We supply robots to builders of welding cells, who fit them beside their own positioners and fixtures. Their workpieces have outgrown our present range, so we need a long-reach arc welding robot arm with its floor stand and welding equipment.

1. Six axes, 2008 mm reach from the base axis to the wrist centre, and 6 kg at the wrist, torch included.
2. Base swing of at least ±150°. Speeds of at least 175°/s on the three main axes, 380°/s on the next two and 550°/s on the last.
3. Return to a taught point within ±0.1 mm at the wire tip.
4. Gas-shielded welding with 1.2 mm wire at 350 A, 60% duty. Customers stock M6 contact tips.
5. Wire from an ISO 544 S300 reel (300 mm across, up to 103 mm wide) on the robot, or from a drum beside it.
6. Cables must not snag on fixtures when the torch works inside narrow parts. The torch cable must be replaceable on site.
7. It must find seams on parts that vary, and stop when the torch hits something. A worn torch neck must be exchangeable without re-teaching.
8. Nozzle cleaning and wire trimming without an operator.
9. It runs from our cabinet: 200 V three-phase servo outputs for six motors, 4,880 W in total, and 24 V. Every axis must hold when power fails, and the three main axes need hard stops.
10. The stand goes on a concrete floor and puts the arm's mounting face 750 to 950 mm up. The arm must also fit builders' own risers, drilled for four M16 on a 300 mm square.
11. The arm alone may weigh 320 kg at most, for customers' hoists.
12. It works in spatter, fume and grinding dust.
13. We plan 400 a year, at a purchase price of no more than €22,000 without the cabinet.

---

**What two metres of reach costs the shoulder**

I set J2 185 mm ahead of J1 and make the lower arm 760 mm long. The wrist centre lies 1040 mm along the forearm and 220 mm above J3. Stretched out, that gives 185 + 760 + √(1040² + 220²) = 2008 mm.

The payload weighs 59 N and asks only 59 × 1.82 = 107 N m of J2. The arm itself is the real load. I budget 90 kg of links and drives beyond J2, centred about 0.85 m out, which is 750 N m. A 9.6 N m motor through 141 to 1 at 80% efficiency gives 1080 N m, which leaves about 220 N m for feeder, cables and torch overhang. A balancer would allow a smaller motor, but it adds a moving unit beside the shoulder and its cost, so I leave it out.

**The torch cable decides the wrist**

A cable led outside, 100 mm from J5, needs 0.47 m of slack for that joint's 270° swing, and the slack would catch on fixtures. I lead it through J4 and down through a hollow wrist instead. A fork would support J5 on both sides, but its second cheek widens the wrist where the torch enters narrow parts. One cheek carries J5, and the cable arches in from the open side.

The J4 liner has a 38 mm bore. It passes the cable's 24 mm plug beside the 9.6 mm wrist leads, so the cable can be changed without opening a drive. The hole sizes the J4 strain wave unit, not the load: it bears 137 N m where the drive gives 35. The price is drag, about 1.2 of the 2.0 N m at its input.

**Driving J5 and J6 from behind**

The J6 motor is 134 mm long with brake and encoder, too long for a wrist 112 mm across. Both wrist motors therefore sit in a box on the forearm, 301 and 376 mm behind J5, and drive by toothed belts. J5 uses a flat strain wave unit. J6 goes through its hollow centre by a cross shaft, a mitre pair and an 18 to 72 tooth ring gear round the cable. With the motor's 9 to 1 head the ratio is 50.4.

At the 14 N m peak the ring gear sees 14 / 0.036 = 389 N. With module 1, a 9 mm face and a form factor of 0.43 that is 389 / (9 × 0.43) = 100 MPa at the tooth roots. Pre-hardened 42CrMo4 bears about 200 MPa there under reversing load, so the roots need no hardening after hobbing. The flanks' pressure has to be worked out before the ring stays soft. The pinion turns four times as often, so its teeth are induction-hardened and its journals then ground true to them. An eccentric bush sets this mesh. A shim under an outside screw plug sets the mitres last.

**Torque and speed at the other joints**

- J1: 8.3 N m × 118.8 × 0.8 = 790 N m, peak 2000. Outstretched inertia is about 150 kg m² by estimate, so full speed takes roughly a quarter of a second.
- J3: payload, wrist, forearm and the elbow itself ask about 260 N m by estimate. The drive gives 360.
- J5: 16.6 N m carries 6 kg at 16.6 / 59 = 0.28 m, before the wrist's own weight.
- J6: 9.5 N m, against 5.9 for 6 kg held 100 mm off its axis.

J2 and J3 turn their motors at 200 / 6 × 141 = 4,700 rpm, so these are wound for 5,000.

J1 to J3 use bought cycloidal reducers that contain the main bearings. The J1 motor stands beside the axis and drives through a 30 to 99 tooth pair, which leaves the centre free for a cable tube. A motor on the axis would block it.

**Castings at 400 a year**

Base, turret, lower arm, elbow, extension, forearm, wrist housing and two covers are hollow, to house drives and cables. Die casting rules out iron and would need seven sets of steel dies for the aluminium pieces, and milling from solid would turn most of each block into chips. At €22,000 a robot I choose sand casting, with 1.2° of draft and generally 3 mm of stock on machined faces.

The base is grey iron and the turret ductile iron: their weight costs J2 nothing, and the turret takes the stops' blows. The castings beyond J2 are A356 aluminium. The long upper arm is split into extension and forearm, each under half a metre, joined by four M10 screws and two dowels. Flat covers are laser-cut.

Aluminium under steel screws needs care. Each M12 screw at J2 pulls 60 kN. A hardened 24 mm washer spreads this to 60,000 / 309 = 194 MPa. Sand-cast A356 yields at about 165 to 205 MPa even in temper T6, so lasting preload isn't shown: a shared steel plate under each five screws, and one under J3's six, which bear on the same washers, has to be worked out. Fifteen screws on a 142 mm circle hold 15 × 60 kN × 0.15 × 0.071 m = 9,600 N m by friction, against a drive peak of 2,800.

**Stops that fail in the right order**

A steel tongue on the base meets a turret lug at about 171°. Peak J1 torque puts 10 kN on it, and it bends at about 25 kN, before the lug is harmed: 25,000 × 15 / (12 × 34² / 6) = 162 MPa at the lug's root, where ductile iron yields at 250 or more. At full speed the outstretched arm brings ½ × 150 × 3.4² = 870 J. If the drive still pushes, that takes 870 / (25 − 10) = 58 mm of bending, but the tongue stands out only 28 mm. A stop that yields further must be worked out. Two urethane pads stop J2. A urethane sleeve on a 25 mm pin stops J3; an overrun at full speed is estimated at 34 kN. It acts about 19 mm from the pin's seat and puts about 420 MPa on the pin, so it is quenched and tempered 42CrMo4, which yields at about 750. The mouth of its seat in the arm sees 34,000 / (25 × 48) + 6 × 34,000 × 43 / (25 × 48²) = 181 MPa, too near the casting's yield, so the seat needs a steel bush, still to be sized. All six motors have spring-applied brakes.

**Keeping 350 A out of the arm**

At 60% duty the heating current is 350 × √0.6 = 271 A, or 54 A in each of the torch cable's five 10 mm² ropes. The feeder's frame is live, so it stands on a 5 mm laminate plate with sleeved bolts. An 8 mm laminate disc parts the torch from the flange.

One feeder pushes behind the elbow and a second pulls at the torch, because the wire crosses about 1.4 m of bending cable. The reel hub leaves 105 mm for the reel. A bought collision sensor carries the torch, and a laser seam sensor rides on it. Dowels locate the torch's mount, and one diamond pin takes up the pitch error at the collision sensor.

**Harness**

Motor leads rise loose in a braid through the J1 tube, where they twist. Those of J3 to J6 then bow past shoulder and elbow in conduit and run under the arm's cover between. An earth wire links studs in base, turret, lower arm, elbow and extension. The feeder's control cable runs outside, in five clamps.

**A stand from plate**

The column is 520 × 480 mm, which no stock tube offers. Two identical 8 mm plates, each bent once, are welded into it. The top is faced after welding and carries an adapter plate faced on both sides, so the base has a flat seat 860 mm up. A side arm holds a bought cleaner with wire cutter.

**Building and servicing it**

Turret, J1 reducer and base come first, then J2, the lower arm, the elbow and the extension. The forearm is built on the bench with its wrist. The wired arm gets its base floor and covers and is lifted by three eyes onto the stand's pins; feeder and torch follow. Reamed holes take mastering pins on every axis. The large reducers have grease fillers and drains.

**Check against the brief**

1. Reach: met, 2008 mm. Payload: to be tested. The worst pose is estimated at 15.54 N m on J5. A driven pulley of 28 teeth would give just under that, 15.5 continuous, so J5 has one of 30, which gives 15.5 × 30 / 28 = 16.6 N m, and 36 at peak.
2. Swing: met, ±170°. Speeds: to be tested; designed for 195, 200, 200, 430, 430 and 600°/s. J5 also turns the J6 train, which adds about 900 rpm to a J6 motor wound for 6,000. With J6 at 630°/s the two would ask about 6,200, so J6 is held to 600: 600 / 6 × 50.4 + 900 = 5,940 rpm.
3. Return within ±0.1 mm: missed if a point is approached from both sides. Play in J6's gears and head adds up to about ±0.11 mm at the contact tip, 124 mm off its axis, and slightly more at the wire's end. J6 can't back up in the middle of a seam, so the manual has each point taught with J6 turning as it does in the weld. Approach from one side is to be tested; for both, play must come out of the ring gear's mesh, which makes over half of it.
4. Current and duty: cable sized for them, heating to be tested. M6 tips: met.
5. Drum: met, as its conduit plugs into the feeder. Reel: it fits with 2 mm to spare across its width. A second wire conduit, 2 m long, comes in the box and runs from the reel case to the feeder in place of the drum's; the two are at most 1.6 m apart. How its loop hangs when the arm folds is to be tested.
6. Snagging: missed in part. The torch cable's arch above the wrist is exposed, and the two sensors' leads bow out 80 to 90 mm beside the torch. The leads need angled plugs and clips on the torch; the arch needs a flexible, zipped jacket from forearm to wrist, as the torch swings back through the place of a rigid guard. The clips' places and the jacket's folds round J5 have to be worked out. The torch cable bends tighter than usual at the ends of travel and is a wear part, whose life there is to be tested before release. Replacement on site: met, as plug and wrist leads take 24 + 9.6 = 33.6 mm of the 38 mm bore.
7. Seam finding and collision stop: fitted, to be tested. Neck exchange: to be tested, as it rests on how closely necks are bent.
8. Cleaning and trimming: fitted, to be tested. The cleaner also needs compressed air on site.
9. Supply: met for the motors, 4,880 W. The encoders also need 5 V, at 6 × 0.15 + 0.05 = 0.95 A with the feeder's, so a 2 A converter for the cabinet's 24 V rail comes in the box. Brakes and the stops of J2 and J3: fitted, to be tested. J1's stop: missed, as it is too short for full speed. Keep-out zones in the controller's settings guard four places: the lower arm clears the stand's corners by only about 3 mm, and can meet the rear box and the cleaner's arm. The seam sensor's bracket can meet the forearm. In a crash J2's urethane pad can give more than the 3 mm allow, so the stand's corners must be cut back further.
10. Height: met, 860 mm. Bolt pattern: met, four M16 on a 300 mm square. Concrete floor: four bonded M16 anchors, whose pull in an emergency stop must still be calculated. The manual keeps a builder's riser within our top plate's outline as far down as the lower arm reaches, or else has J2's forward travel limited in the controller. On a riser that is open at the top, hands could reach the 200 V leads from below, so a 1.5 mm aluminium floor, set 5.5 mm into the base, guards them.
11. Arm mass: 278 kg budgeted, to be weighed.
12. Spatter and dust: missed at the conduit, elsewhere to be tested. Every output has a seal, but the conduit's openings in turret, lower arm and elbow have none. A split rubber gaiter must close each; how it is held, and how it follows the conduit's bow, has to be worked out.
13. Price: not costed; suppliers' offers for 400 a year must settle it before release. Sand castings, laser-cut covers, bought reducers and the omitted balancer serve it.

**Open points**

- The model below still lacks a J1 stop for full speed, the angled plugs and clips of the torch's sensor leads, the torch cable's jacket, the conduit's gaiters, the reel's wire conduit and the 5 V converter.
- Its release waits for all of them, and for the sums, changes, cable life test and suppliers' offers named above.

design.py (build123d, millimetres) builds the pieces and their assembly, and ends with product, the parts list, where each made piece names the folder of its shop programs. Its other words: bodies: what moves as one, the first standing still; joins: how the copies of a body hold; joints: a tree, each at 0 in the pose drawn; couples: gears, screws, belts and cables; order: each copy with the way it comes from, and how far; show: about six seconds of the product at work; stands: false if it is held, hung or bolted down; mounted: what a wall, door or bench holds; yearly: how many are made in a year; spec: the ratings, loads, sizes and flows of such a product; drives: what moves each axis; tools: tool points with their payload; harnesses: wires and cables with their ends, holds and runs, cut to length. Part 1 of 5:

FILE: design.py
"""Six-axis arc welding robot with a hollow, one-sided wrist, 2008 mm reach, 6 kg payload, on its pedestal."""
import math
from collections import Counter, namedtuple
from functools import cache

from build123d import *


# An outline is a band drawn anticlockwise round circles (u, v, r); a negative r is a hollow corner.
# Across X, (u, v) is (y, z); across Y it is (x, z); across Z it is (x, y).
def disc(d, u=0, v=0):
    return [(u, v, d / 2)]


def rect(u0, u1, v0, v1, r=0):
    return [(u0 + r, v0 + r, r), (u1 - r, v0 + r, r), (u1 - r, v1 - r, r), (u0 + r, v1 - r, r)]


def centred(w, h, r=0, u=0, v=0):
    return rect(u - w / 2, u + w / 2, v - h / 2, v + h / 2, r)


def poly(*corners, r=0):
    """The outline through corners (u, v) or (u, v, radius)."""
    out = []
    for before, here, after in zip(corners[-1:] + corners[:-1], corners, corners[1:] + corners[:1]):
        radius = here[2] if len(here) > 2 else r
        a, b = ((Vector(*p[:2]) - Vector(*here[:2])).normalized() for p in (before, after))
        sine = b.cross(a).Z
        centre = Vector(*here[:2]) + (a + b) * (radius / abs(sine) if radius else 0)
        out.append((centre.X, centre.Y, math.copysign(radius, sine)))
    return out


def grown(outline, by):
    return [(u, v, r + by) for u, v, r in outline]


def swung(outline, angle, u, v):
    return [(*polar(b, angle + 90, *polar(a, angle, u, v)), r) for a, b, r in outline]


def polar(r, angle, u=0, v=0):
    return u + r * math.cos(math.radians(angle)), v + r * math.sin(math.radians(angle))


def circle_of(count, d, start=0, u=0, v=0):
    return [polar(d / 2, start + 360 * k / count, u, v) for k in range(count)]


def corners_of(w, h, u=0, v=0):
    return [p[:2] for p in centred(w, h, 0, u, v)]


# ---------------------------------------------------------------- axes and pose
SHOULDER = (185, 525)  # J2, ahead of J1 and above the mounting face
ARM_LENGTH, ELBOW_OFFSET, FOREARM_LENGTH = 760, 220, 1040
MOUNT_HEIGHT = 860
LEAN, RISE = 44, 5.5
J3, J5 = (0, -ELBOW_OFFSET), (FOREARM_LENGTH, 0)  # in the upper arm's frame
# The mastering pins' holes
J1_ZERO, J2_ZERO_R, J3_ZERO_R, J3_ZERO_ANGLE, J4_ZERO, J5_ZERO, J6_ZERO = polar(182.5, 70), 122, 110, -110, (40, 86), (47, 150), (0, -50)

FLOOR = Location()
MOUNT = Pos(0, 0, MOUNT_HEIGHT)  # base and turret
ARM = MOUNT * Pos(SHOULDER[0], 0, SHOULDER[1]) * Rot(0, -LEAN, 0)  # on J2, z toward J3
UPPER = ARM * Pos(0, 0, ARM_LENGTH) * Rot(0, LEAN - RISE, 0) * Pos(0, 0, ELBOW_OFFSET)  # x along J4
WRIST = UPPER * Pos(FOREARM_LENGTH, 0, 0) * Rot(0, RISE, 0)  # on J5, z along J6

DRAFT = 1.2  # degrees, on all castings
STOCK = 3  # on cast faces that are machined

# ---------------------------------------------------------------- pedestal
FOOT, FOOT_T, ANCHORS, ANCHOR_HOLE = centred(730, 680, 30), 20, corners_of(650, 590), 18
JACK_HOLES = corners_of(650, 496)  # M12, for the screws that level the pedestal
COLUMN_X, COLUMN_Y, COLUMN_T, COLUMN_BEND = 260, 240, 8, 12  # wall
# The top's corners are cut back so far that the lower arm reaches its stop first
TOP_PLATE = poly((-310, -240), (-270, -280), (270, -280), (310, -240), (310, 240), (270, 280), (-270, 280), (-310, 240), r=3)
ADAPTER = poly((-285, -230), (-265, -250), (265, -250), (285, -230), (285, 230), (265, 250), (-265, 250), (-285, 230), r=3)
SEAT_STOCK, TOP_T, ADAPTER_T, ADAPTER_BOLTS = 25, 22, 23, corners_of(460, 400)  # the top is faced after welding, the adapter plate on both sides
WASHER_T, ADAPTER_DOWEL_R, BASE_DOWEL_R, BASE_DOWEL_ANGLE = 3, 230, 207, 33  # a round dowel faces a diamond pin, which takes up the error of pitch
COLUMN_TOP = MOUNT_HEIGHT - ADAPTER_T - TOP_T
SIDE_ARM, SIDE_ARM_TUBE, SIDE_ARM_WALL, SIDE_ARM_END = (168, 620), 60, 4, 916  # the cleaner's arm: its axis (y, z)
ARM_PLATE, ARM_PLATE_T = centred(110, 160, 5, *SIDE_ARM), 10
EARTH_BLOCK, EARTH_BLOCK_T = rect(-110, -10, 540, 600, 3), 15
CLEANER_SEAT = (878, SIDE_ARM[0], SIDE_ARM[1] + SIDE_ARM_TUBE / 2)
CLEANER_PORTS, CUTTER_PORT = (325, 298), 121  # the heights of the elbows for its air tubes
SIDE_ARM_TIES, TIED_BUNDLE, CLEANER_SOCKET, CLEANER_CLAMP = (620, 316), 16, (48, 40), (68, 308)

# ---------------------------------------------------------------- drives
Motor = namedtuple("Motor", "name square pilot holes flange stator brake encoder shaft reach grams")
MOTORS = {
    "J1": Motor("AC servo motor 1.3 kW 200 V 8.3 N m, wound for 5000 rpm,", 130, 110, 145, 12, 100, 40, 36, 22, 55, 8200),
    "J2": Motor("AC servo motor 2 kW 200 V 9.6 N m, wound for 5000 rpm,", 130, 110, 145, 12, 115, 40, 36, 22, 55, 10200),
    "J3": Motor("AC servo motor 1 kW 200 V 3.2 N m, wound for 5000 rpm,", 100, 95, 115, 12, 100, 36, 32, 19, 45, 5200),
    "J4": Motor("AC servo motor 400 W 200 V 1.27 N m, wound for 6000 rpm,", 60, 50, 70, 6, 62, 34, 22, 14, 25, 1700),
    "J5": Motor("AC servo motor 100 W 200 V 0.32 N m, wound for 6000 rpm,", 40, 30, 46, 4, 60, 34, 24, 8, 23, 700),
    "J6": Motor("AC servo gear motor 80 W 200 V 0.25 N m, planetary head 9 to 1, 3 arcmin,", 40, 30, 46, 4, 86, 28, 20, 8, 37, 950),
}
SMALL_MOTORS = {40: ("Screw M4x8", 2, 4, 51.4), 60: ("Screw M5x10", 4, 5, 79)}  # by frame: screws, their number, the room for a head, across the flange's corners
KEY_W, KEY_H, KEYWAY_H = 6, 2.5, 2.8  # DIN 6885, 6 x 6
SMALL_KEYS, SMALL_KEY_L = {8: (3, 2.2, 5.4), 14: (5, 4, 9.3)}, 12  # by shaft, to JIS B 1301: width, and the floors of seat and keyway from the axis
SMALL_SHAFT, SHAFT_END = 8, -10
SMALL_KEY, KEYSEAT, SMALL_KEYWAY = SMALL_KEYS[SMALL_SHAFT]
SMALL_BEARING, MITRE_BEARING = (SMALL_SHAFT, 19, 6), (17, 26, 5)
SMALL_SEAT, MITRE_BEARING_SEAT = 18.99, 25.99  # N7 seats of the ball bearings
SUN_SEAT, SUN_END_ROOM = 100, 0.5  # H7: the sun bearing is tight on its gear, and its outer ring slides into the turret and floats there
LIP_SQUEEZE, SEAL_PRESS = 1.1, 0.3  # a seal's lip is smaller than its shaft, and its rubber case larger than its seat (ISO 6194)
Cycloid = namedtuple("Cycloid", "name ratio carrier pilot flange front seat length bore bolts grams")
CYCLOIDS = {  # the flange lies from front to seat behind the output face
    "J1": Cycloid("cycloidal reducer, hollow, 36 to 1, 980 N m", 36, 186, 210, 252, 20, 45, 68, 84, 231, 19500),
    "J2": Cycloid("cycloidal reducer, two-stage, 141 to 1, 1225 N m", 141, 162, 186, 222, 24, 48, 78, 33, 204, 13900),
    "J3": Cycloid("cycloidal reducer, two-stage, 141 to 1, 412 N m", 141, 122, 138, 166, 20, 40, 65, 33, 152, 6300),
}
INPUT_GEAR_D, INPUT_GEAR_NOSE = 40, 25
FACE_RINGS = {"J1 output": (116, 120), "J2 output": (108, 112), "J3 output": (72, 76), "J1 motor": (110, 115.4), "Tube": (70, 75.4)}  # O-ring's bore, gland
CORD, GLAND_DEPTH = 2, 1.5
WAVE_RATIO = 50
J1_MODULE, J1_BACKLASH, J1_TEETH, J1_GEAR_Z, J1_PINION_Z = 2, 0.06, (30, 99), (172, 188), (170, 190)
J6_MODULE, J6_TOOTH_THINNING, J6_TEETH = 1, 0.02, (18, 72)  # 0.04 of backlash; the pinion's journals are ground true to its teeth after these are hardened
MITRE_MODULE, MITRE_TEETH, MITRE_TOE, MITRE_BACKLASH = 1.5, 20, 0.67, 0.03  # the face is a third of the cone, 7 long
MITRE_SEAT, MITRE_SCREW, MITRE_BACK, MITRE_FRONT = 24, 21, 17.5, 11  # from the apex; the key's middle lies under the back
BELT_PITCH, BELT_W, BELT_CORD, PULLEY_W = 5, 10, 0.425, 12  # T5 belts; the cords lie above the pulley's rim
GROOVE_DEPTH, GROOVE_FLOOR, GROOVE_ANGLE = 1.25, 1.8, 40  # the zero-gap form, which the belt's tooth fills
BELTS = {"J4": (30, 48, 90), "J5": (20, 30, 150), "J6": (20, 28, 178)}  # teeth of motor pulley, driven pulley and belt


def pitch_radius(teeth):
    return teeth * BELT_PITCH / (2 * math.pi)


def pulley_d(teeth):
    return round(2 * (pitch_radius(teeth) - BELT_CORD), 1)


def belt_centres(axis):
    small, large, teeth = BELTS[axis]
    straight = BELT_PITCH * (teeth - (small + large) / 2) / 4
    return straight + math.sqrt(straight ** 2 - pitch_radius(large - small) ** 2 / 2)


J1_MOTOR_ANGLE, J4_MOTOR_ANGLE, WRIST_MOTOR_Z = 110, -47, 84
J1_MOTOR = polar(J1_MODULE * sum(J1_TEETH) / 2, J1_MOTOR_ANGLE)
J4_MOTOR = polar(belt_centres("J4"), J4_MOTOR_ANGLE)
J5_BELT_ANGLE, J6_BELT_ANGLE = (-math.degrees(math.asin(WRIST_MOTOR_Z / belt_centres(a))) for a in ("J5", "J6"))
J5_MOTOR, J6_MOTOR = polar(-belt_centres("J5"), J5_BELT_ANGLE, *J5), polar(-belt_centres("J6"), J6_BELT_ANGLE, *J5)
J6_PINION = (0, -J6_MODULE * sum(J6_TEETH) / 2)
J1_FACE, J2_FACE, J3_FACE, J4_FACE, J5_FACE = 90, -114, -89, 182, -68  # the reducers' output faces, along their axes
J1_SEAT, J2_SEAT, J3_SEAT = (face + CYCLOIDS[a].seat for a, face in (("J1", J1_FACE), ("J2", J2_FACE), ("J3", J3_FACE)))
J4_SEAT, J4_INPUT, J5_SEAT, J5_INPUT = J4_FACE - 30, J4_FACE - 78, J5_FACE - 12, J5_FACE - 26
J1_MOTOR_Z, J2_MOTOR_Y, J3_MOTOR_Y, J4_MOTOR_X, WRIST_MOTOR_Y = 232, 20, 18, 40, -84  # the motors' flanges
J4_BELT_X, J5_BELT_Y, J6_BELT_Y = 24, -100, -114
CROSS_SHAFT_KEYS = (-MITRE_BACK, J6_BELT_Y + 1 - J6_PINION[1])
MOTOR_PLATE, MOTOR_PLATE_T, MOTOR_PLATE_SCREWS = centred(44, 66, 8), 4, corners_of(24, 56)
J4_PLATE, J4_PLATE_SCREWS = poly((-30, -27), (-4, -42), (31, -42), (31, 42), (-4, 42), (-30, 27), r=5), corners_of(22, 73, 12)
J4_MOTOR_SEAT = swung(grown(J4_PLATE, 3), J4_MOTOR_ANGLE + 180, *J4_MOTOR)
J4_MOTOR_WINDOW = swung(rect(-33, 42, -31.5, 31.5, 10), J4_MOTOR_ANGLE + 180, *J4_MOTOR)  # lets the motor pass with its sockets
COVER_T = 4

# ---------------------------------------------------------------- base
BASE_D, BASE_H, BASE_FOOT_T, BASE_WALL = 384, 158, 24, 15
BASE_BOLTS = corners_of(300, 300)  # four holes of 18 for M16
BASE_FOOT = poly(*[polar(r, quarter + a) for quarter in (0, 90, 180, 270)
                   for r, a in ((200, 14), (203, 27), (221, 30), (247, 40), (247, 50), (221, 60), (203, 63), (200, 76))], r=8)
REAR_BOX_X, REAR_BOX_Y, REAR_BOX_H = -340, 110, 138
REAR_BOX_FLOOR = 8  # it shuts in the sockets' wires where the box overhangs its seat
REAR_BOX_SIDE = [(-288, 12 - REAR_BOX_Y, 12), (-176, -40 - REAR_BOX_Y, -40), (-128, -113, 20)]  # it blends into the drum
REAR_BOX = [(x, way * y, r) for way in (1, -1) for x, y, r in REAR_BOX_SIDE[::way]]
BATTERY_BOX, BATTERY_BOX_H = rect(REAR_BOX_X - 6, -243, -REAR_BOX_Y - 1, REAR_BOX_Y + 1, 12), 174
DECK_Z, TUBE_D, TUBE_TOP = 70, 70, 226  # the deck's underside; the cable tube
BASE_LID, LID_SCREWS = rect(REAR_BOX_X, -248, -106, 106, 8), corners_of(76, 190, -294)
BASE_FLOOR, BASE_FLOOR_Z, BASE_FLOOR_T, BASE_FLOOR_SCREWS = disc(348), 7, 1.5, circle_of(4, 332, 45)  # it guards the leads on a riser that is open at the top
CONNECTOR_PLATE, CONNECTOR_SCREWS = rect(-104, 104, 6, 142, 6), corners_of(192, 120, 0, 74)
SOCKETS, SOCKET_CUT, SOCKET_SCREWS = [(-56, 74), (0, 74), (56, 74)], (35, 86), (32, 103)  # heavy-duty size 16 B
EARTH_STUD, EARTH_STUD_X = (-45, 92), -202  # behind the connector plate
DRAINS, DRAIN_D = circle_of(6, 290, 30), 8.4  # in the deck
J1_DRAIN_ANGLE, J1_DRAIN_R, J1_DRAIN_Z = 100, 46, 79.5  # the way out for old grease, through a rib of the deck
# The J1 stop is a bar with a padded tongue. The tongue bears the drive's peak, and in a crash it bends, at 25 kN, before the turret's lug is harmed
J1_STOP_BAR, J1_TONGUE, J1_TONGUE_HALF, J1_STOP_HALF, J1_STOP_Z, J1_STOP_T, J1_PAD_T = (-240, -220), (-216, -192), 8, 58, 141, 25, 6
J1_STOP = poly(*[(x, way * y) for way in (-1, 1) for x, y in [(J1_STOP_BAR[0], J1_STOP_HALF), (J1_STOP_BAR[1], J1_STOP_HALF),
                                                              (J1_STOP_BAR[1], J1_TONGUE_HALF), (J1_TONGUE[1], J1_TONGUE_HALF)][::-way]], r=3)
J1_STOP_BOSS, J1_STOP_SCREWS = rect(-250, -216, -64, 64, 5), [(sum(J1_STOP_BAR) / 2, y) for y in (-48, -18, 18, 48)]

# ---------------------------------------------------------------- turret
TURRET_RIM_D, TURRET_RIM_Z = 408, (172, 196)
TURRET_SKIRT_Z, GEAR_CASE_D, GEAR_CASE_TOP = BASE_H + 2, 262, 222
GEAR_ROOM_TOP, J1_BEARING_Z, J1_SEAL_Z = 192, 190, 202
SUN_SEAT_Z = J1_BEARING_Z + 10 + SUN_END_ROOM
BARREL_D, BARREL_Y = 266, (J2_FACE - STOCK, J2_MOTOR_Y + STOCK)
SKIRT_LAND, ZERO_BLOCK_Y, ZERO_BLOCK_HOLES, NECK_HOLE = (340, 380), -108, [(SHOULDER[0] + x, 672) for x in (-13, 13)], (207, 382)
NECK = [(186, -40, 196, -112, 50), (205, -40, 201, -106, 38), (240, -36, 218, -101, 26), (316, -20, 251, -100, 21),
        (400, 15, 283, -100, 20), (465, 58, 302, -100, 19), (525, 78, 306, -100, 18)]  # z, x from, x to, y from, y to
NECK_WALL = 11
CABLE_BOX = poly((-330, 189), (180, 189), (180, 266), (118, 272, 40), (18, 327), (-37, 346), (-250, 299), (-260, 279, 6), (-330, 279), r=12)
CABLE_BOX_Y, CABLE_BOX_WALL = (-186, 50), 7
CABLE_BOX_NOSE = poly((112, -200), (230, -200), (230, -20))  # the slanted front
HUMP, HUMP_Y, HUMP_TOP = poly((-228, 270), (90, 270), (90, 424), (-15, 424, 40), (-62, 376, 8), (-228, 376), r=10), (-68, 48), 372
TURRET_COVER = poly((-247, 199), (114, 199), (114, 267), (16, 321), (-36, 338), (-52, 335), (-52, 292, 12), (-92, 292, 12), (-92, 327), (-247, 293), r=4)
TURRET_COVER_SCREWS = [(-238, 284), (-112, 313), (-40, 326), (105, 260), (105, 207), (-238, 207)]
TURRET_WINDOW = poly((-226, 211), (90, 211), (90, 256), (30, 284), (-185, 284), (-226, 274), r=10)
TOP_COVER, TOP_COVER_SCREWS, TOP_WINDOW = rect(-222, -72, -64, 44, 6), corners_of(134, 92, -147, -10), rect(-205, -89, -52, 34, 12)
EYE, EYE_SEAT = (-72, -218), 330
FAR_EYES, FAR_EYE_SEAT = [(112, 140), (-158, 88)], 195  # the three eyes surround the centre of mass of the arm as it stands
J2_FORWARD, J2_BACK, PAD_D, PAD_H = 155, 100, 44, 20
FRONT_PAD, FRONT_PAD_X = (-160, 236), 205  # (y, z); the wedge on the arm meets it flat, half a degree past the forward range
FRONT_PAD_BOSS = rect(106, FRONT_PAD_X + 2 * STOCK, FRONT_PAD[1] - 27, FRONT_PAD[1] + 27, 13)
REAR_PAD, REAR_PAD_Z = (-187, -125), 296  # the arm's striker meets it flat, just past 100 degrees back
HOOD = (-289, 234)
TRANSPORT_LUG_X, TRANSPORT_HOLES = 263, [(-42, 302), (-8, 302)]
CONDUIT_SLOT = [(25, -153, 27), (65, -153, 27)]
MOTOR_LEAD_HOLE, LEAD_HOLE_D = (-190, 326), 32  # it lets an M23 plug through
REEL, REEL_D, REEL_BRACKET_Y, REEL_BRACKET_T = (-40, 603), 336, 200, 10
WIRE_OUTLET_ANGLE, WIRE_ANGLE, WIRE_Z = 165, 125, 68  # where the wire leaves the reel, its way, and the middle of the reel
WIRE_OUTLET = polar(195, WIRE_OUTLET_ANGLE, *REEL)
REEL_BRACKET = [(-94, 204, 6), (6, 204, 6), (*REEL, 45), (*WIRE_OUTLET, 22), (-118, 550, -30)]
REEL_PAN_H, REEL_PAN_T, REEL_PAN_BEND, REEL_PAN_HOLE, REEL_H, REEL_COVER_T = 36, 1.5, 10, 12, 126, 2
REEL_PEG = (17, 0)  # it keys cap and cover to the hub
REEL_SEAT = (16, 121)  # from the hub's shoulder to its cap: an ISO 544 S300 reel is up to 103 wide

# ---------------------------------------------------------------- lower arm
ARM_SIDE = [(0, 0, 112), (345, 232, -300), (245, 604, -200), (0, ARM_LENGTH, 88), (166, 510, 300), (266, 300, 400)]
ARM_FACE = -203  # the cover's seat
ARM_FRONT = poly((-155, -140), (-117, -140), (-117, 185, 300), (-95, 380, 600), (-84.5, 560, 600), (-84.5, 880), (-147, 880), (-152, 745, 120),
                 (ARM_FACE - 2, 622, 60), (ARM_FACE - 2, 158, 60), (-155, 35, 150))
ARM_PARTING, ARM_EDGES = -130, (14, 10)
ARM_RECESS = [(0, 0, 87), (212, 200, -200), (162, 610, -150), (0, ARM_LENGTH, 68), (-6, 570, 100), (94, 220, 200)]
J2_FLOOR, J3_FLOOR, TROUGH_FLOOR = -134, -123, -152
ARM_TROUGH = poly((-230, -100), (J2_FLOOR - 2, -100), (J2_FLOOR - 2, 100, 40), (TROUGH_FLOOR, 180, 40), (TROUGH_FLOOR, 630, 40),
                  (J3_FLOOR - 2, 690, 20), (J3_FLOOR - 2, 850), (-230, 850))
ARM_HOLLOW = poly((-142, 215), (-124, 215), (-105, 385, 100), (-96, 560, 100), (-96, 612), (-142, 612), r=6)
ARM_CORE_HOLES = [(-46, z) for z in (290, 395, 500)]
ARM_VENTS = [(x + side, z) for x, z in ARM_CORE_HOLES for side in (-18, 18)]
ARM_COVER = poly((27, 174), (27, 606), (-112, 606), (-121, 480, 500), (-121, 330, 500), (-112, 174), r=5)
ARM_COVER_SCREWS = [(x, z) for x in (18, -104) for z in (184, 402, 596)]
ARM_STOP_FACE = swung([(FRONT_PAD_X + PAD_H - SHOULDER[0], FRONT_PAD[1] + z - SHOULDER[1], 4) for z in (21, -20)], J2_FORWARD + 0.5, 0, 0)
ARM_STOP = poly((24, 262), *ARM_STOP_FACE, (24, 346), r=4)
ARM_STRIKER = poly((-112, 383), (-112, 446), (-131, 440), (-141, 386), r=3)  # for the rear pad
J3_RANGE, OVERTRAVEL = (-85, 120), 2  # from the forearm square to the lower arm; the stops lie so far beyond
J3_BUFFER_D, J3_BUFFER_H, J3_BUFFER_R, J3_BUFFER_ANGLE, J3_BUFFER_Y = 52, 30, 123, -82, -86.5  # on the arm's far side
J3_PIN_D, J3_PIN_DEPTH = 25, 48  # the buffer's pin bears 34 kN, an overrun at full speed
J3_BUFFER = polar(J3_BUFFER_R, J3_BUFFER_ANGLE, 0, ARM_LENGTH)
J2_SCREWS = [polar(71, group + 20 * k) for group in (30, 150, 270) for k in range(-2, 3)]
J3_SCREWS = circle_of(6, 100, 10, 0, ARM_LENGTH)
ARM_WASHER_D, ARM_WASHER_T = 24, 2.5  # captive, hardened washers spread the 60 kN of each screw on the casting

# ---------------------------------------------------------------- elbow
ELBOW_X = (5, 178)
ELBOW_SECTION = poly((-96, -98), (0, -101, 300), (97, -98), (97, 94), (0, 97, 300), (-96, 94), r=42)
ELBOW_BOX, ELBOW_BOX_Y = poly((56, -90), (124, -121, 25), (180, -92, 30), (180, 88), (56, 90), (24, 6, 30), r=12), -185
ELBOW_COVER = grown(ELBOW_BOX, -5)
ELBOW_COVER_SCREWS = [(166, 74), (166, -54), (128, -104), (43, -10), (68, 76)]
ELBOW_WINDOW = poly((70, -78), (122, -94), (156, -76), (156, 66), (74, 66), (50, 6), r=14)
ELBOW_NOTCH = [(74, -112, 25), (99, -68, 25)]  # where the conduit comes in
ELBOW_NECK, ELBOW_NECK_Y = [(36, -242, 36), (130, -110, 25), (130, -60, 25), (30, -60, 24)], (-44, 17)
ELBOW_BARREL_D, ELBOW_BARREL_Y = 190, (-80, J3_MOTOR_Y + STOCK)
J3_LUG = [(56, -1), (133, -1), (133, 20), (56, 46)]  # a buttress, from J3 and from the buffer's side
J3_STOP_LUGS = [swung(poly(*[(u, way * (J3_BUFFER_D / 2 + v)) for u, v in J3_LUG[::way]], r=5), J3_BUFFER_ANGLE - limit + way * OVERTRAVEL, *J3)
                for way, limit in zip((1, -1), J3_RANGE)]
J3_ZERO_LUG_Y = (-44, 4)
BULGE_R = 49
REAR_COVER, REAR_COVER_X, REAR_COVER_RIM = [(0, 0, 93), (*J4_MOTOR, BULGE_R + 0.5)], -45, 8
REAR_COVER_SCREWS = [*(polar(86, a) for a in (30, 100, 165, 235)), *(polar(43, J4_MOTOR_ANGLE + a, *J4_MOTOR) for a in (20, -20))]
BELT_ROOM = [(0, 0, 78), (*J4_MOTOR, 36)]
J3_LEAD_HOLE, ELBOW_TIES, EXTENSION_TIE = (58, -20), [(42, -62, 22), (42, 62, 22)], (562, -59, 3)
OUTPUT_PLATE_X, HOLLOW_SHAFT_END, SPIGOT_D = J4_FACE - 2, 14, 72
FEEDER_BRACKET = dict(rear=-240, floor=-110, top=-28, half=36, t=6, bend=8)
FEEDER_MOTOR, FEEDER_SUPPLY = (-170, -45), (12, -72)
# The feeder's frame is at welding potential. A laminate plate and two shoulder sleeves part it and its bolts from the earthed bracket
FEEDER_BOLTS, FEEDER_SLEEVE_D, FEEDER_WASHER_T, FEEDER_INSULATOR_T = [(-210, 0), (-145, 0)], 14, 2, 5
FEEDER_FLOOR = FEEDER_BRACKET["floor"] + FEEDER_BRACKET["t"] + FEEDER_INSULATOR_T
# The torch cable's plugs pass J4 beside the wrist leads. A set screw locks the pin of each in its feeder
TORCH_PLUG_D, TORCH_PLUG_L, POWER_PIN_D, POWER_PIN_L, FEEDER_OUTLET, TORCH_INLET = 24, 10, 14, 22, -80, -142

# ---------------------------------------------------------------- extension and forearm
EXTENSION_X, EXTENSION_FLANGES = (202, 620), (22, 16)
EXTENSION_FACE = -70  # the cover's seat
EXTENSION_SECTION = poly((EXTENSION_FACE - 2, -42, 9), (-38, -58, 12), (0, -60, 200), (34, -58, 12), (56, -38, 20), (56, 50, 32), (0, 52, 200),
                         (EXTENSION_FACE - 2, 50, 10))
ARM_FLANGE = poly((-73, -73), (0, -75, 200), (73, -73), (73, 25, 20), (52, 55, 20), (48, 118), (0, 120, 200), (-48, 118), (-52, 55, 20), (-73, 25, 20), r=13)
LOW_BOLTS, HIGH_BOLTS, DOWELS = [(-60, -60), (60, -60)], [(-22, 64), (22, 64)], [(0, -62), (58, 30)]
LUG_RECESS = rect(-34, 34, 54, 104, 8)
EXTENSION_COVER, EXTENSION_COVER_T = rect(240, 598, -38, 44, 6), 1.5
EXTENSION_COVER_SCREWS = [(x, z) for x in (265, 428, 591) for z in (-32, 38)]
FOREARM_Y, FOREARM_PARTING = (-106, -64), -70  # the beam, from the cover's seat to its cast inner face
J5_PAD_D, J5_PAD_Y = 106, -61  # the milled pad that the wrist turns next to
J5_SEAL, J5_SLEEVE_BORE, J5_PILOT = (60, 72, 6), 54, 32
FOREARM_SIDE = [(630, -64, 10), (680, -55, 20), (722, -30, 16), (778, -4, -14), (964, -83, -52), (*J5, 58), (760, 104, 30), (630, 122, 10)]
MOTOR_BOX, MOTOR_BOX_Y = rect(615, 770, 48, 130, 14), 66
BELT_COVER = [(633, 42, 10), (754, 10, -20), (786, 30, 16), (964, -83, -56), (*J5, 55), (760, 103, 29), (633, 120, 10)]
BELT_COVER_Y, BELT_COVER_PANEL = -130, rect(627, 768, 54, 128, 10)
BELT_COVER_SCREWS = [(631, 41), (778, 27), (916, -6), polar(50.5, -14, *J5), (952, 72), (817, 109), (631, 122)]
HATCH, HATCH_SCREWS = rect(640, 726, -16, 20, 5), [(647, 12), (647, -8), (718, 12)]
WRIST_MOTOR_WINDOW = centred(J5_MOTOR[0] - J6_MOTOR[0] + 46, 43, 6, (J5_MOTOR[0] + J6_MOTOR[0]) / 2, WRIST_MOTOR_Z)
TUNNEL_D, LEAD_HOLE = 56, (-50, 18)

# ---------------------------------------------------------------- wrist and torch
WRIST_BARREL_D, WRIST_BARREL_Y = 112, (-60, -28)
WRIST_BLOCK, WRIST_BLOCK_Z = poly((-57, -60), (57, -60), (54, 56), (-54, 56), r=22), (-49, -22)  # from the retainer's seam up
WRIST_PARTING, WRIST_BORE = -40, 48
MITRE_ROOM = [(-16, -6.5, 10.5), (16, -6.5, 10.5), (0, 0, 26.5)]
WRIST_COVER, WRIST_COVER_SCREWS = [(-31, -15.5, 5), (31, -15.5, 5), (0, 0, 38)], [polar(32, a) for a in (-15, 55, 125, 195)]
J6_BEARING_BORE, J6_BEARING_Z, RING_GEAR_Z, J6_PINION_Z = 60, (-60, -47), (-44, -35), (-45, -35)
PINION_BEARINGS_Z = (-33, 27)  # their lower faces; pinion mitre and spacer lie between them
# The lower bearing locates the pinion shaft. A wave washer holds mitre, ring and upper bearing, which all slide, up against a shim under the screw plug
PRESSED_SHAFT, SLIDING_SHAFT = SMALL_SHAFT + 0.009, SMALL_SHAFT - 0.01  # m5 and g6
WAVE_WASHER_H, MITRE_SHIM_H, PINION_PLUG_D, PINION_PLUG_L = 1, 7, 22, 14
PINION_TOP, SPACER_Z = PINION_BEARINGS_Z[1] + SMALL_BEARING[2], (PINION_BEARINGS_Z[0] + SMALL_BEARING[2], MITRE_FRONT - WAVE_WASHER_H)
PINION_PLUG_Z = PINION_TOP + MITRE_SHIM_H + PINION_PLUG_L
J6_COLLAR_D, J6_COLLAR_Z, RING_SPIGOT_Z = 98, -56, -52  # the housing's collar centres the J6 bearing, and the bearing the ring gear's spigot
BUSH_D, BUSH_Z, BUSH_THROW, BUSH_SCREW_Z = 22, (PINION_BEARINGS_Z[0], -19, -12.5), 0.3, -23  # foot, shoulder and top of the eccentric bush
BUSH_AXIS = (-BUSH_THROW, J6_PINION[1])
J6_SEAL, FLANGE_SEAL = (55, 63, 5), (70, 78, 5)  # above the ring gear and below the bearing
RETAINER_Z, RETAINER_SCREWS = -66, [polar(59.5, corner + a) for corner in (45, 135, 225, 315) for a in (-10, 10)]
CRUSH = 0.2  # the gap that lets the screws clamp a bearing's ring
KEEPER_T, KEEPER_SCREWS = 1.5, [(BUSH_AXIS[0] + side, BUSH_AXIS[1]) for side in (-15.5, 15.5)]
PINION_ROOM = [(*KEEPER_SCREWS[0], 5.5), (*BUSH_AXIS, 12), (*KEEPER_SCREWS[1], 5.5), (*BUSH_AXIS, 12)]
FLANGE_D, FLANGE_Z, TOOL_CIRCLE, TOOL_PILOT, TORCH_PILOT = 110, -80, 76, 62, 60
TOOL_SCREWS, SLEEVE_COLLAR, TOOL_WASHER_T = circle_of(6, TOOL_CIRCLE, 30), 3, 0.8  # the tool face: six M4 and a dowel round the cable way
INSULATOR_T, TORCH_RING_D, TORCH_RING_T = 8, 92, 10
INSULATOR_Z = FLANGE_Z - INSULATOR_T
TORCH_RING_Z = INSULATOR_Z - TORCH_RING_T
TORCH_ARM = poly((-44, TORCH_RING_Z), (-44, -108, 8), (-64, -142, 12), (-64, -228, 2), (-51, -228, 2), (-51, -156, 12), (-27, -116, 8), (-27, TORCH_RING_Z))
TORCH_ARM_W, TORCH_MOUNT_Z = 26, -190
SHOCK_PIN = (7, -24)  # (y, z) from the collision sensor's middle to its diamond pin; its round dowel lies opposite
SHOCK_PIN_OVERSIZE = 0.012  # the diamond pin's shank is ground p6, so that it can't turn in the arm
GAS_INLET = (12, -32.5, -146)
SHOCK_SOCKET = (-40, TORCH_MOUNT_Z + 10)
HOLDER_Z, HOLDER_THREAD, NUT_Z, NUT_THREAD, NUT_FLATS = (-331, -283), (32, 1.5), -322, 11, 36
# The neck's live plug seats by its collar in a socket, which an insulator parts from the holder's shell; a bush parts it from the union nut
PLUG_D, PLUG_COLLAR, PLUG_Z, PLUG_DOWEL, BUSH_FLANGE_Z, NECK_BUSH_END = 12, 24, (-333, -319, -310), (9, 0), -336, -345
NECK_D, NECK_BORE, NECK_PITCH, NECK_TOP, NECK_CORNER, NECK_BEND, NECK_ANGLE, NECK_LEG = 18, 10, 1.5, -327, -400, 70, 45, 80
NECK_THREAD, TIP_SEAT, TIP_THREAD, NOZZLE_THREAD, NOZZLE_CHAMBER = 22, 58, 10, (24, 1), (21.5, 42)
# The diffuser screws into the neck by two flats on its collar. The nozzle holds a ceramic guard over its gas ports
DIFFUSER_THREAD, DIFFUSER_STUD, DIFFUSER_RELIEF, NECK_TAP = (11, 1), 11, (9.6, 2), 13
DIFFUSER_COLLAR, DIFFUSER_FLATS, GAS_BORE, GAS_BORE_END, GAS_PORT, GUARD_Z = (17, 10), 15, 6, 26, 2.5, (12, 27, 32)  # the guard's flange, holes and end
LINER_BORE, LINER_D, NIPPLE_D, NIPPLE_Z = 1.6, 3.2, 5, (-287, -279, -275)  # the nipple centres the liner in the pull feeder, the diffuser's bore at the tip
LINER_GUIDE = round(LINER_D + 0.1, 1)
SENSOR_MOUNT = poly((-146, -272), (-94, -317), (-84, -308), (14, -308), (14, -285), (-75, -285), (-123, -245), r=2)
SENSOR_MOUNT_Y, SENSOR_BAR_T, SENSOR_ANGLE, SENSOR_PIVOT = (17, 37), 8, -41, (-108, -280)


# ================================================================ where the pieces stand
WAYS = {sign + axis: Vector(*[k * (axis == a) for a in "XYZ"]) for axis in "XYZ" for sign, k in (("+", 1), ("-", -1))}


def at(frame, side, level, point=(0, 0), turn=0):
    """A place in a frame whose z looks to that side, and whose x is turned from u toward v."""
    def spot(u, v, w):
        return {"X": (w, u, v), "Y": (u, w, v), "Z": (u, v, w)}[side[1]]
    return frame * Plane(spot(*point, level), spot(*polar(1, turn), 0), WAYS[side]).location


MOTOR_AT = {
    "J1": at(MOUNT, "-Z", J1_MOTOR_Z, J1_MOTOR, 180), "J2": at(MOUNT, "-Y", J2_MOTOR_Y, SHOULDER, 180),
    "J3": at(UPPER, "-Y", J3_MOTOR_Y, J3, 180), "J4": at(UPPER, "-X", J4_MOTOR_X, J4_MOTOR, J4_MOTOR_ANGLE + 180),
    "J5": at(UPPER, "-Y", WRIST_MOTOR_Y, J5_MOTOR, 180), "J6": at(UPPER, "-Y", WRIST_MOTOR_Y, J6_MOTOR),
}
MOTOR_ON = {"J1": "turret", "J2": "turret", "J3": "elbow", "J4": "elbow", "J5": "forearm", "J6": "forearm"}
BELT_AT = {"J4": at(UPPER, "-X", J4_BELT_X, J4_MOTOR, J4_MOTOR_ANGLE + 180), "J5": at(UPPER, "-Y", J5_BELT_Y, J5_MOTOR, J5_BELT_ANGLE),
           "J6": at(UPPER, "-Y", J6_BELT_Y, J6_MOTOR, J6_BELT_ANGLE)}
ROTOR_AT = {**MOTOR_AT, "J1": at(MOUNT, "-Z", J1_MOTOR_Z, J1_MOTOR, J1_MOTOR_ANGLE),
            "J5": at(UPPER, "-Y", WRIST_MOTOR_Y, J5_MOTOR, J5_BELT_ANGLE), "J6": at(UPPER, "-Y", WRIST_MOTOR_Y, J6_MOTOR, J6_BELT_ANGLE)}
REDUCER_AT = {"J1": at(MOUNT, "-Z", J1_FACE), "J2": at(MOUNT, "-Y", J2_FACE, SHOULDER), "J3": at(UPPER, "-Y", J3_FACE, J3),
              "J4": at(UPPER, "+X", J4_FACE), "J5": at(UPPER, "+Y", J5_FACE, J5)}
CYCLOID_ON = {"J1": ("turret", "base"), "J2": ("turret", "lower arm"), "J3": ("elbow", "lower arm")}  # case, carrier
CROSS_SHAFT_AT = at(UPPER, "+Y", J6_PINION[1], J5, J6_BELT_ANGLE)  # at the apex of the mitre gears
MITRE_TURN = 180 + 180 / MITRE_TEETH - J6_BELT_ANGLE - RISE
PINION_SHAFT_AT, PINION_MITRE_AT = (at(WRIST, side, 0, J6_PINION, MITRE_TURN) for side in ("+Z", "-Z"))
BUSH_AT = at(WRIST, "+Z", 0, BUSH_AXIS)
RING_GEAR_TURN = -90 + (180 - (MITRE_TURN - 90) * J6_TEETH[0]) / J6_TEETH[1]
J6_PULLEY_AT = at(UPPER, "-Y", J6_BELT_Y, J5, J6_BELT_ANGLE)
REEL_AT = at(MOUNT, "+Y", REEL_BRACKET_Y + REEL_BRACKET_T, REEL)
WIRE_GUIDE_AT = at(MOUNT, "+Y", REEL_BRACKET_Y + REEL_BRACKET_T, WIRE_OUTLET, WIRE_ANGLE)
SHOCK_PINS_AT = WRIST * Pos(0, 0, TORCH_MOUNT_Z) * Rot(math.degrees(math.atan2(*SHOCK_PIN[::-1])), 0, 0)  # y runs from pin to pin
J1_DRAIN_AT = MOUNT * Rot(0, 0, J1_DRAIN_ANGLE)
NECK_TIP = Pos(0, 0, NECK_CORNER) * Rot(0, 180 + NECK_ANGLE, 0) * Pos(0, 0, NECK_LEG)
NECK_END = WRIST * NECK_TIP
SENSOR_AT = at(WRIST, "-Y", SENSOR_MOUNT_Y[1] + SENSOR_BAR_T, SENSOR_PIVOT, SENSOR_ANGLE)
# An earth stud in each link that the motor leads pass; its wire leaves along the place's x
EARTH_STUDS = {"Base": ("base", at(MOUNT, "-X", EARTH_STUD_X, EARTH_STUD)), "Turret": ("turret", at(MOUNT, "-Y", -124, (-43, 223), 180)),
               "Lower arm": ("lower arm", at(ARM, "-Y", -162, (-80, 345), 90)), "Elbow": ("elbow", at(UPPER, "-Y", -103, (140, 50), -90)),
               "Extension": ("forearm", at(UPPER, "-Y", -48.5, (370, 22), 180))}

# Cable clips by the bundle's diameter: body, the piece that takes the screw, place. The bundle runs along the place's y.
CLIP_T, CLIP_W, CLAMP_BAR, CLAMP_BAR_T = 1.5, 15, rect(-14, 50, -9, 9, 3), 8
CLAMP_BARS = [("turret", "Turret side cover", at(MOUNT, "-Y", CABLE_BOX_Y[0] - COVER_T, (-14, 268), -20)),
              ("lower arm", "Arm cover", at(ARM, "-Y", ARM_FACE - COVER_T, (-38, 213))),
              ("lower arm", "Arm cover", at(ARM, "-Y", ARM_FACE - COVER_T, (-42, 578))),
              ("elbow", "Elbow side cover", at(UPPER, "-Y", ELBOW_BOX_Y - COVER_T, (72, -56), -28)),
              ("elbow", "Elbow side cover", at(UPPER, "-Y", ELBOW_BOX_Y - COVER_T, (76, 36), 32))]
CLIPS = {9: [("forearm", "Extension", at(UPPER, "-Y", -48.5, (370, 3), -90))],
         12: [("turret", "Reel bracket", at(MOUNT, "-Y", REEL_BRACKET_Y, (-62, 490), -60)), ("elbow", "Elbow rear cover", at(UPPER, "-X", REAR_COVER_X, (82, -94), 30))],
         20: [("base", "Base", at(MOUNT, "-Z", 54, (-150, 0), 90)), ("turret", "Turret", at(MOUNT, "+Z", 302, (-112, -2), 90))],
         42: [("turret", "Turret", at(MOUNT, "-Y", -127.5, (-22, 250), 135)), ("lower arm", "Lower arm", at(ARM, "-Y", -153.5, (-36, 225), 180)),
              ("lower arm", "Lower arm", at(ARM, "-Y", -153.5, (-30, 560), 180)), ("elbow", "Elbow", at(UPPER, "-Y", -134.5, (108, -50), -30))],
         21: [(body, f"Clamp bar-{n}", place * Pos(0, 0, CLAMP_BAR_T)) for n, (body, _, place) in enumerate(CLAMP_BARS, 1)]}
# The rubber in a clip: its bore and its outside. In the largest it is a split, stepped insert: one half grips the conduit's end, the other the wires
CUSHIONS, CUSHION_W, CONDUIT_D = {9: (9, 12), 12: (12, 15), 20: (20, 23), 42: (13, 45)}, 19, 41
CLIP_SCREWS = {9: "Screw M5x12", 12: "Screw M5x12", 20: "Screw M5x12", 21: "Screw M5x10", 42: "Screw M5x10"}

def clip_reach(d):
    return d / 2 + 9


def clip_height(d):
    """From the clip's seat to the bundle's axis."""
    return CUSHIONS.get(d, (d, d))[1] / 2 + CLIP_T


WHITE, BLUE, BLACK = "#e9e7d3 paint", "#1247a8 paint", "#1b1b1d paint"
IRON, ALLOY, STEEL, SHEET = "cast iron", "aluminium A356", "mild steel S235", "steel DC01"
DUCTILE_IRON, STRONG_STEEL, BEARING_STEEL = "ductile iron", "structural steel S355", "bearing steel 100Cr6"
BAR, LIGHT_SHEET, GEAR_STEEL, SHAFT_STEEL = "aluminium 6061-T6", "aluminium 5052-H32", "case-hardening steel 16MnCr5", "alloy steel 42CrMo4"
PIECES, PLACES = {}, {}


def made(name, material, finish, *places):
    PIECES[name] = {"folder": name.lower().replace(" ", "_"), "material": material, "finish": finish}
    PLACES[name] = list(places)


def bought(name, sold_as, material, finish, grams, *places, **more):
    PIECES[name] = {"bought": sold_as, "material": material, "finish": finish, "grams": round(grams, 1 if grams > 1 else 2), **more}
    PLACES[name] = list(places)


def bearing(name, sold_as, grams, *places):
    bought(name + " outer ring", sold_as, "bearing steel", "ground steel", 0.6 * grams, *[(outer, place) for outer, _, place in places])
    bought(name + " inner ring", sold_as, "bearing steel", "ground steel", 0.4 * grams, *[(inner, place) for _, inner, place in places])


def thread(d, pitch, a, b, male=False):
    return {"male": male, "d": d, "pitch": pitch, "from": [round(v, 3) for v in a], "to": [round(v, 3) for v in b]}


made("Foot plate", STEEL, BLUE, ("base", FLOOR))
made("Column half", STEEL, BLUE, ("base", FLOOR), ("base", Rot(0, 0, 180)))
made("Top plate", STEEL, BLUE, ("base", FLOOR))
made("Adapter plate", STEEL, "#2a2827 paint", ("base", MOUNT))
bought("Washer M20", "ISO7089 M20", "steel", "blackened steel", 17, *[("base", MOUNT * Pos(*p)) for p in ADAPTER_BOLTS])
made("Earth block", BAR, "aluminium", ("base", FLOOR))
made("Side arm plate", STEEL, BLUE, ("base", FLOOR))
made("Side arm", STEEL, BLUE, ("base", FLOOR))
made("Nut plate", STEEL, "zinc steel", ("base", Pos(*CLEANER_SEAT)))
bought("Cable tie", "cable tie 300 x 4.8", "PA6", "black plastic", 2, *[("base", at(FLOOR, "+X", x, SIDE_ARM)) for x in SIDE_ARM_TIES])
bought("Floor anchor", "bonded floor anchor M16 with nut and washer", "steel", "zinc steel", 110, *[("base", Pos(*p)) for p in ANCHORS])
bought("Torch cleaner", "torch cleaning station with wire cutter, sprayer and 24 V valves", "steel", "#1550c0 paint", 9000, ("base", Pos(*CLEANER_SEAT)))
bought("Spray knob", "dosing knob M8 of the cleaning station's sprayer", "ABS", "#d8301e plastic", 6, ("base", Pos(*CLEANER_SEAT) * Pos(56, 96, 366)),
       threads=[thread(8, 1.25, (0, 0, 0), (0, 0, -12), True)])
bought("Cleaner cylinders", "nozzle clamp and reamer with air motor", "aluminium", "aluminium", 1200, ("base", Pos(*CLEANER_SEAT)))
bought("Cleaner tray", "catch tray of the torch cleaning station", "steel", "zinc steel", 500, ("base", Pos(*CLEANER_SEAT)))

made("Base", IRON, WHITE, ("base", MOUNT))
made("Base lid", SHEET, WHITE, ("base", MOUNT))
made("Base floor", LIGHT_SHEET, "aluminium", ("base", MOUNT))  # bare, so that its screws earth it
made("Connector plate", SHEET, "zinc steel", ("base", MOUNT))  # bare, so that it earths the sockets' housings
made("Cable tube", STEEL, "blackened steel", ("base", MOUNT))
made("J1 stop block", STRONG_STEEL, "blackened steel", ("base", MOUNT))
bought("J1 stop pad", "urethane buffer pad 22 x 25 x 6, 95 Shore A", "TPU", "#e8cf86 plastic", 4,
       *[("base", at(MOUNT, side, way * J1_TONGUE_HALF, (sum(J1_TONGUE) / 2, J1_STOP_Z + J1_STOP_T / 2))) for side, way in (("-Y", -1), ("+Y", 1))])
bought("Base socket", "heavy-duty bulkhead socket, size 16 B, 40 crimp contacts, 16 A 500 V", "aluminium", "#8b8f94 paint", 210,
       *[("base", at(MOUNT, "-X", REAR_BOX_X - COVER_T, p)) for p in SOCKETS[::2]])
bought("Encoder socket", "heavy-duty bulkhead socket, size 16 B, 72 crimp contacts, 10 A 250 V", "aluminium", "#8b8f94 paint", 210,
       ("base", at(MOUNT, "-X", REAR_BOX_X - COVER_T, SOCKETS[1])))
BASE_SOCKETS = {"power": ("Base socket-1", 40, 16), "signal": ("Encoder socket-1", 72, 10), "process": ("Base socket-2", 40, 16)}  # copy, contacts, amps
bought("Earth stud", "earth stud M6 with collar and locking nut", "brass", "brass", 14, *EARTH_STUDS.values(),
       threads=[thread(6, 1, (0, 0, 0), (0, 0, -9), True)])
bought("Battery", "lithium encoder battery 3.6 V 7 Ah in a holder with diode and fuse", "ABS", "black plastic", 90,
       ("base", at(MOUNT, "-Z", BATTERY_BOX_H, (-294, 0), 90)))

made("Turret", DUCTILE_IRON, WHITE, ("turret", MOUNT))
made("Turret side cover", SHEET, WHITE, ("turret", MOUNT))
made("Turret top cover", SHEET, WHITE, ("turret", MOUNT))
made("Centre gear", GEAR_STEEL, "steel", ("J1 sun", MOUNT * Rot(0, 0, J1_MOTOR_ANGLE + 180)))
made("J1 pinion", GEAR_STEEL, "steel", ("J1 rotor", at(MOUNT, "+Z", 0, J1_MOTOR, J1_MOTOR_ANGLE)))
bought("Pinion washer", "shaft end washer 6.6 x 30 x 3", "steel", "blackened steel", 16, ("J1 rotor", at(MOUNT, "+Z", J1_PINION_Z[0] + 2, J1_MOTOR)))
bearing("Sun bearing", "thin section bearing 80 x 100 x 10, radial, 15 kN", 150, ("turret", "J1 sun", at(MOUNT, "+Z", J1_BEARING_Z)))
bought("Tube seal", "rotary shaft seal 70 x 90 x 10, type A, nbr", "rubber", "black rubber", 50, ("turret", at(MOUNT, "-Z", J1_SEAL_Z + 10)))
bought("Input seal", "rotary shaft seal 40 x 62 x 7, type A, nbr", "rubber", "black rubber", 27,
       *[(MOTOR_ON[a], MOTOR_AT[a] * Pos(0, 0, 8)) for a in ("J2", "J3")])
bought("Eye bolt", "eye bolt DIN580 M10, 230 kg, steel C15E, zinc-plated", "steel", "zinc steel", 110, ("turret", at(MOUNT, "+Z", EYE_SEAT, EYE)),
       *[("turret", at(MOUNT, "+Z", FAR_EYE_SEAT, p)) for p in FAR_EYES], threads=[thread(10, 1.5, (0, 0, 0), (0, 0, -17), True)])
bought("Stop pad", "urethane stop pad 44 x 20 on a steel stud M8", "steel", "#e8cf86 plastic", 60,
       ("turret", at(MOUNT, "+X", FRONT_PAD_X, FRONT_PAD)), ("turret", at(MOUNT, "+Z", REAR_PAD_Z, REAR_PAD)),
       threads=[thread(8, 1.25, (0, 0, 0), (0, 0, -10), True)])
bought("Process socket", "heavy-duty bulkhead socket, 17 crimp contacts", "aluminium", "#8b8f94 paint", 120, ("turret", at(MOUNT, "-Y", CABLE_BOX_Y[0], HOOD)))
bought("Process plug", "heavy-duty hood plug, side entry, 17 crimp contacts", "aluminium", "#3a3032 paint", 220, ("turret", at(MOUNT, "-Y", CABLE_BOX_Y[0], HOOD)))
bought("Grommet", "slit rubber grommet, bore 12, for a hole of 32", "rubber", "black rubber", 9,
       ("turret", at(MOUNT, "+Y", HUMP_Y[1] - 1, MOTOR_LEAD_HOLE)), ("elbow", at(UPPER, "-X", REAR_COVER_X, J3_LEAD_HOLE)))
made("Reel bracket", STEEL, WHITE, ("turret", MOUNT))
made("Reel pan", "aluminium 1050-H14", "#8f98a3 paint", ("turret", REEL_AT))
made("Reel cover", "PETG", "clear", ("turret", REEL_AT))
bought("Reel hub", "wire reel hub 50 mm with drag brake, for D300 reels", "PA6-GF30", "black plastic", 350, ("turret", REEL_AT))
bought("Hub cap", "retaining disc 70 x 3 for a wire reel hub", "PA6-GF30", "black plastic", 15, ("turret", REEL_AT))
made("Wire guide", BAR, "aluminium", ("turret", WIRE_GUIDE_AT))  # the wire conduit plugs in here when the robot runs from a reel instead of a drum
bought("Conduit coupling", "wire conduit quick coupling M12 with ceramic inlet", "brass", "brass", 45, ("turret", at(WIRE_GUIDE_AT, "+X", 10, (0, WIRE_Z))),
       threads=[thread(12, 1.75, (0, 0, 0), (0, 0, -20), True)])

made("Lower arm", ALLOY, WHITE, ("lower arm", ARM))
made("Arm cover", SHEET, WHITE, ("lower arm", ARM))
bought("J3 buffer", "urethane buffer sleeve 52 x 30, bore 25, 95 Shore A", "TPU", "#e8cf86 plastic", 58, ("lower arm", at(ARM, "+Y", J3_BUFFER_Y, J3_BUFFER)))
made("J3 stop pin", SHAFT_STEEL, "blackened steel", *PLACES["J3 buffer"])
made("Clamp bar", STEEL, WHITE, *[(body, place) for body, _, place in CLAMP_BARS])
for d, clips in CLIPS.items():
    sold_as, places = f"P-clip {d} mm, band 15 wide, {'rubber-lined ' * (d in CUSHIONS)}steel", [(body, place) for body, _, place in clips]
    bought(f"Clip {d}", sold_as, "steel", "zinc steel", 0.7 * d, *places)
    if d in CUSHIONS:
        bought(f"Clip {d} cushion", sold_as, "rubber NBR", "black rubber", (CUSHIONS[d][1] ** 2 - CUSHIONS[d][0] ** 2) / (55 if d < CONDUIT_D else 100), *places)
PLACES["Clip 42 cushion"][1] = "lower arm", CLIPS[42][1][2] * Rot(0, 0, 180)  # its conduit comes from below

made("Elbow", ALLOY, WHITE, ("elbow", UPPER))
made("Elbow side cover", SHEET, WHITE, ("elbow", UPPER))
made("Elbow rear cover", ALLOY, WHITE, ("elbow", UPPER))
made("J4 seal ring", BAR, WHITE, ("elbow", REDUCER_AT["J4"]))
made("J4 pulley", BAR, "aluminium", ("J4 input", at(UPPER, "+X", J4_BELT_X, (0, 0), J4_MOTOR_ANGLE)))
made("J4 motor plate", STEEL, "zinc steel", ("elbow", MOTOR_AT["J4"]))
bought("J4 seal", "rotary shaft seal 118 x 140 x 8, type A, nbr", "rubber", "black rubber", 70, ("elbow", at(UPPER, "-X", J4_FACE - 4)))
made("Feeder bracket", STEEL, "#7a1f22 paint", ("elbow", UPPER))
made("Feeder insulator", "phenolic laminate", "black plastic", ("elbow", UPPER))
bought("Feeder sleeve", "insulating shoulder sleeve M10 x 10, collar 26 x 3, glass-epoxy", "FR4", "#cfd6b4 plastic", 3.8,
       *[("elbow", at(UPPER, "+Z", FEEDER_BRACKET["floor"], p)) for p in FEEDER_BOLTS])
bought("Washer M10", "ISO7089 M10", "steel", "zinc steel", 3.6, *[("elbow", at(UPPER, "-Z", FEEDER_BRACKET["floor"] - SLEEVE_COLLAR, p)) for p in FEEDER_BOLTS])
for name, finish, grams in (("Wire feeder", "#2c2d30 plastic", 2200), ("Feeder motor", "zinc steel", 1800)):
    bought(name, "four-roll wire feeder with 24 V gear motor, encoder and gas valve, insulated from its live frame", "aluminium", finish, grams, ("elbow", UPPER))
bought("Torch grommet", "slit rubber grommet, bore 28, for a hole of 34", "rubber", "black rubber", 6, ("elbow", at(UPPER, "-X", REAR_COVER_X)))
bought("Torch plug", "torch cable connector, 24 across, power pin 350 A with wire and gas ways, 9 control contacts", "brass", "black plastic", 50,
       ("elbow", at(UPPER, "+X", FEEDER_OUTLET)), ("flange", at(WRIST, "+Z", TORCH_INLET)))

made("Output plate", BAR, WHITE, ("forearm", UPPER))
made("Hollow shaft", STEEL, "blackened steel", ("forearm", at(UPPER, "+X", 0)))
bought("Shaft liner", "flanged cable guide sleeve, bore 38, 195 long, for a hole of 40", "TPU", "white plastic", 30, ("forearm", at(UPPER, "-X", HOLLOW_SHAFT_END)))
made("Extension", ALLOY, WHITE, ("forearm", UPPER))
made("Extension cover", LIGHT_SHEET, WHITE, ("forearm", UPPER))
made("Forearm", ALLOY, WHITE, ("forearm", UPPER))
made("Belt cover", ALLOY, WHITE, ("forearm", UPPER))
made("Forearm hatch", LIGHT_SHEET, WHITE, ("forearm", UPPER))
made("Motor plate", STEEL, "zinc steel", *[("forearm", MOTOR_AT[a]) for a in ("J5", "J6")])
MOTOR_PLATES = {"J4": "J4 motor plate", "J5": "Motor plate-1", "J6": "Motor plate-2"}
made("J5 pulley", BAR, "aluminium", ("J5 input", at(UPPER, "-Y", J5_BELT_Y, J5, J5_BELT_ANGLE)))
made("J6 pulley", BAR, "aluminium", ("cross shaft", J6_PULLEY_AT))
bought("J5 seal", "rotary shaft seal 60 x 72 x 6, type AS with dust lip, nbr", "rubber", "black rubber", 16, ("forearm", at(UPPER, "-Y", J5_PAD_Y - 0.25, J5)))

made("Wrist housing", ALLOY, WHITE, ("wrist", WRIST))
made("Seal sleeve", BEARING_STEEL, "ground steel", ("wrist", at(WRIST, "+Y", 0)))
made("Wrist cover", LIGHT_SHEET, WHITE, ("wrist", WRIST))
made("Bearing retainer", BAR, WHITE, ("wrist", WRIST))
made("Cross shaft", SHAFT_STEEL, "steel", ("cross shaft", CROSS_SHAFT_AT))
made("Pinion shaft", SHAFT_STEEL, "steel", ("pinion shaft", PINION_SHAFT_AT))
made("Pinion keeper", SHEET, "blackened steel", ("wrist", WRIST))
made("Eccentric bush", SHAFT_STEEL, "steel", ("wrist", BUSH_AT))  # turned by a tommy bar until the mesh's tightest place runs free, then locked by its set screw
made("Bearing spacer", BAR, "aluminium", ("pinion shaft", PINION_SHAFT_AT))
bought("Mitre gear", "mitre gear, module 1.5, 20 teeth, bore 8, keyway 3, carburised and ground", "alloy steel", "ground steel", 32,
       ("cross shaft", CROSS_SHAFT_AT), ("pinion shaft", PINION_MITRE_AT))
bought("Key", "parallel key DIN6885 A 3 x 3 x 12", "steel", "bright steel", 0.8,
       *[("cross shaft", CROSS_SHAFT_AT * Pos(0, 0, z)) for z in CROSS_SHAFT_KEYS], ("pinion shaft", PINION_SHAFT_AT * Pos(0, 0, MITRE_BACK)))
bought("Wave washer", "wave washer 8.2 x 11 x 0.2, free height 1.25, 20 N at 1", "spring steel", "blackened steel", 0.06,
       ("pinion shaft", PINION_SHAFT_AT * Pos(0, 0, SPACER_Z[1])), flexible=True)
bought("Mitre ring", "ground spacer washer 8.1 x 11 x 3", "steel", "ground steel", 1, ("pinion shaft", PINION_SHAFT_AT * Pos(0, 0, MITRE_SEAT)))
bought("Pinion plug", "screw plug DIN908 M22x1.5, steel, hexagon socket 10", "steel", "blackened steel", 52, ("wrist", at(WRIST, "+Z", PINION_PLUG_Z, J6_PINION)),
       threads=[thread(PINION_PLUG_D, 1.5, (0, 0, 0), (0, 0, -PINION_PLUG_L), True)])
# Both shims are picked in steps of 0.02 to set the mitres' backlash; the one under the plug last, when the eccentric bush is locked.
bought("Mitre shim", "ground spacer ring 16.5 x 18.9 x 7", "steel", "ground steel", 3.7, ("wrist", at(WRIST, "+Z", PINION_TOP, J6_PINION)))
bought("Hub shim", "ground spacer washer 17.1 x 20 x 1.5", "steel", "ground steel", 1, ("cross shaft", CROSS_SHAFT_AT * Pos(0, 0, MITRE_BEARING[2] - MITRE_SEAT)))
bearing("Small bearing", "BEARING 698", 7, *[("wrist", "pinion shaft", at(WRIST, "+Z", z, J6_PINION)) for z in PINION_BEARINGS_Z],
        ("J5 input", "cross shaft", at(WRIST, "-Y", J5_BELT_Y)))  # sealed on both sides, as is the next
bearing("Mitre bearing", "BEARING 6803", 8, ("wrist", "cross shaft", CROSS_SHAFT_AT * Pos(0, 0, -MITRE_SEAT)))
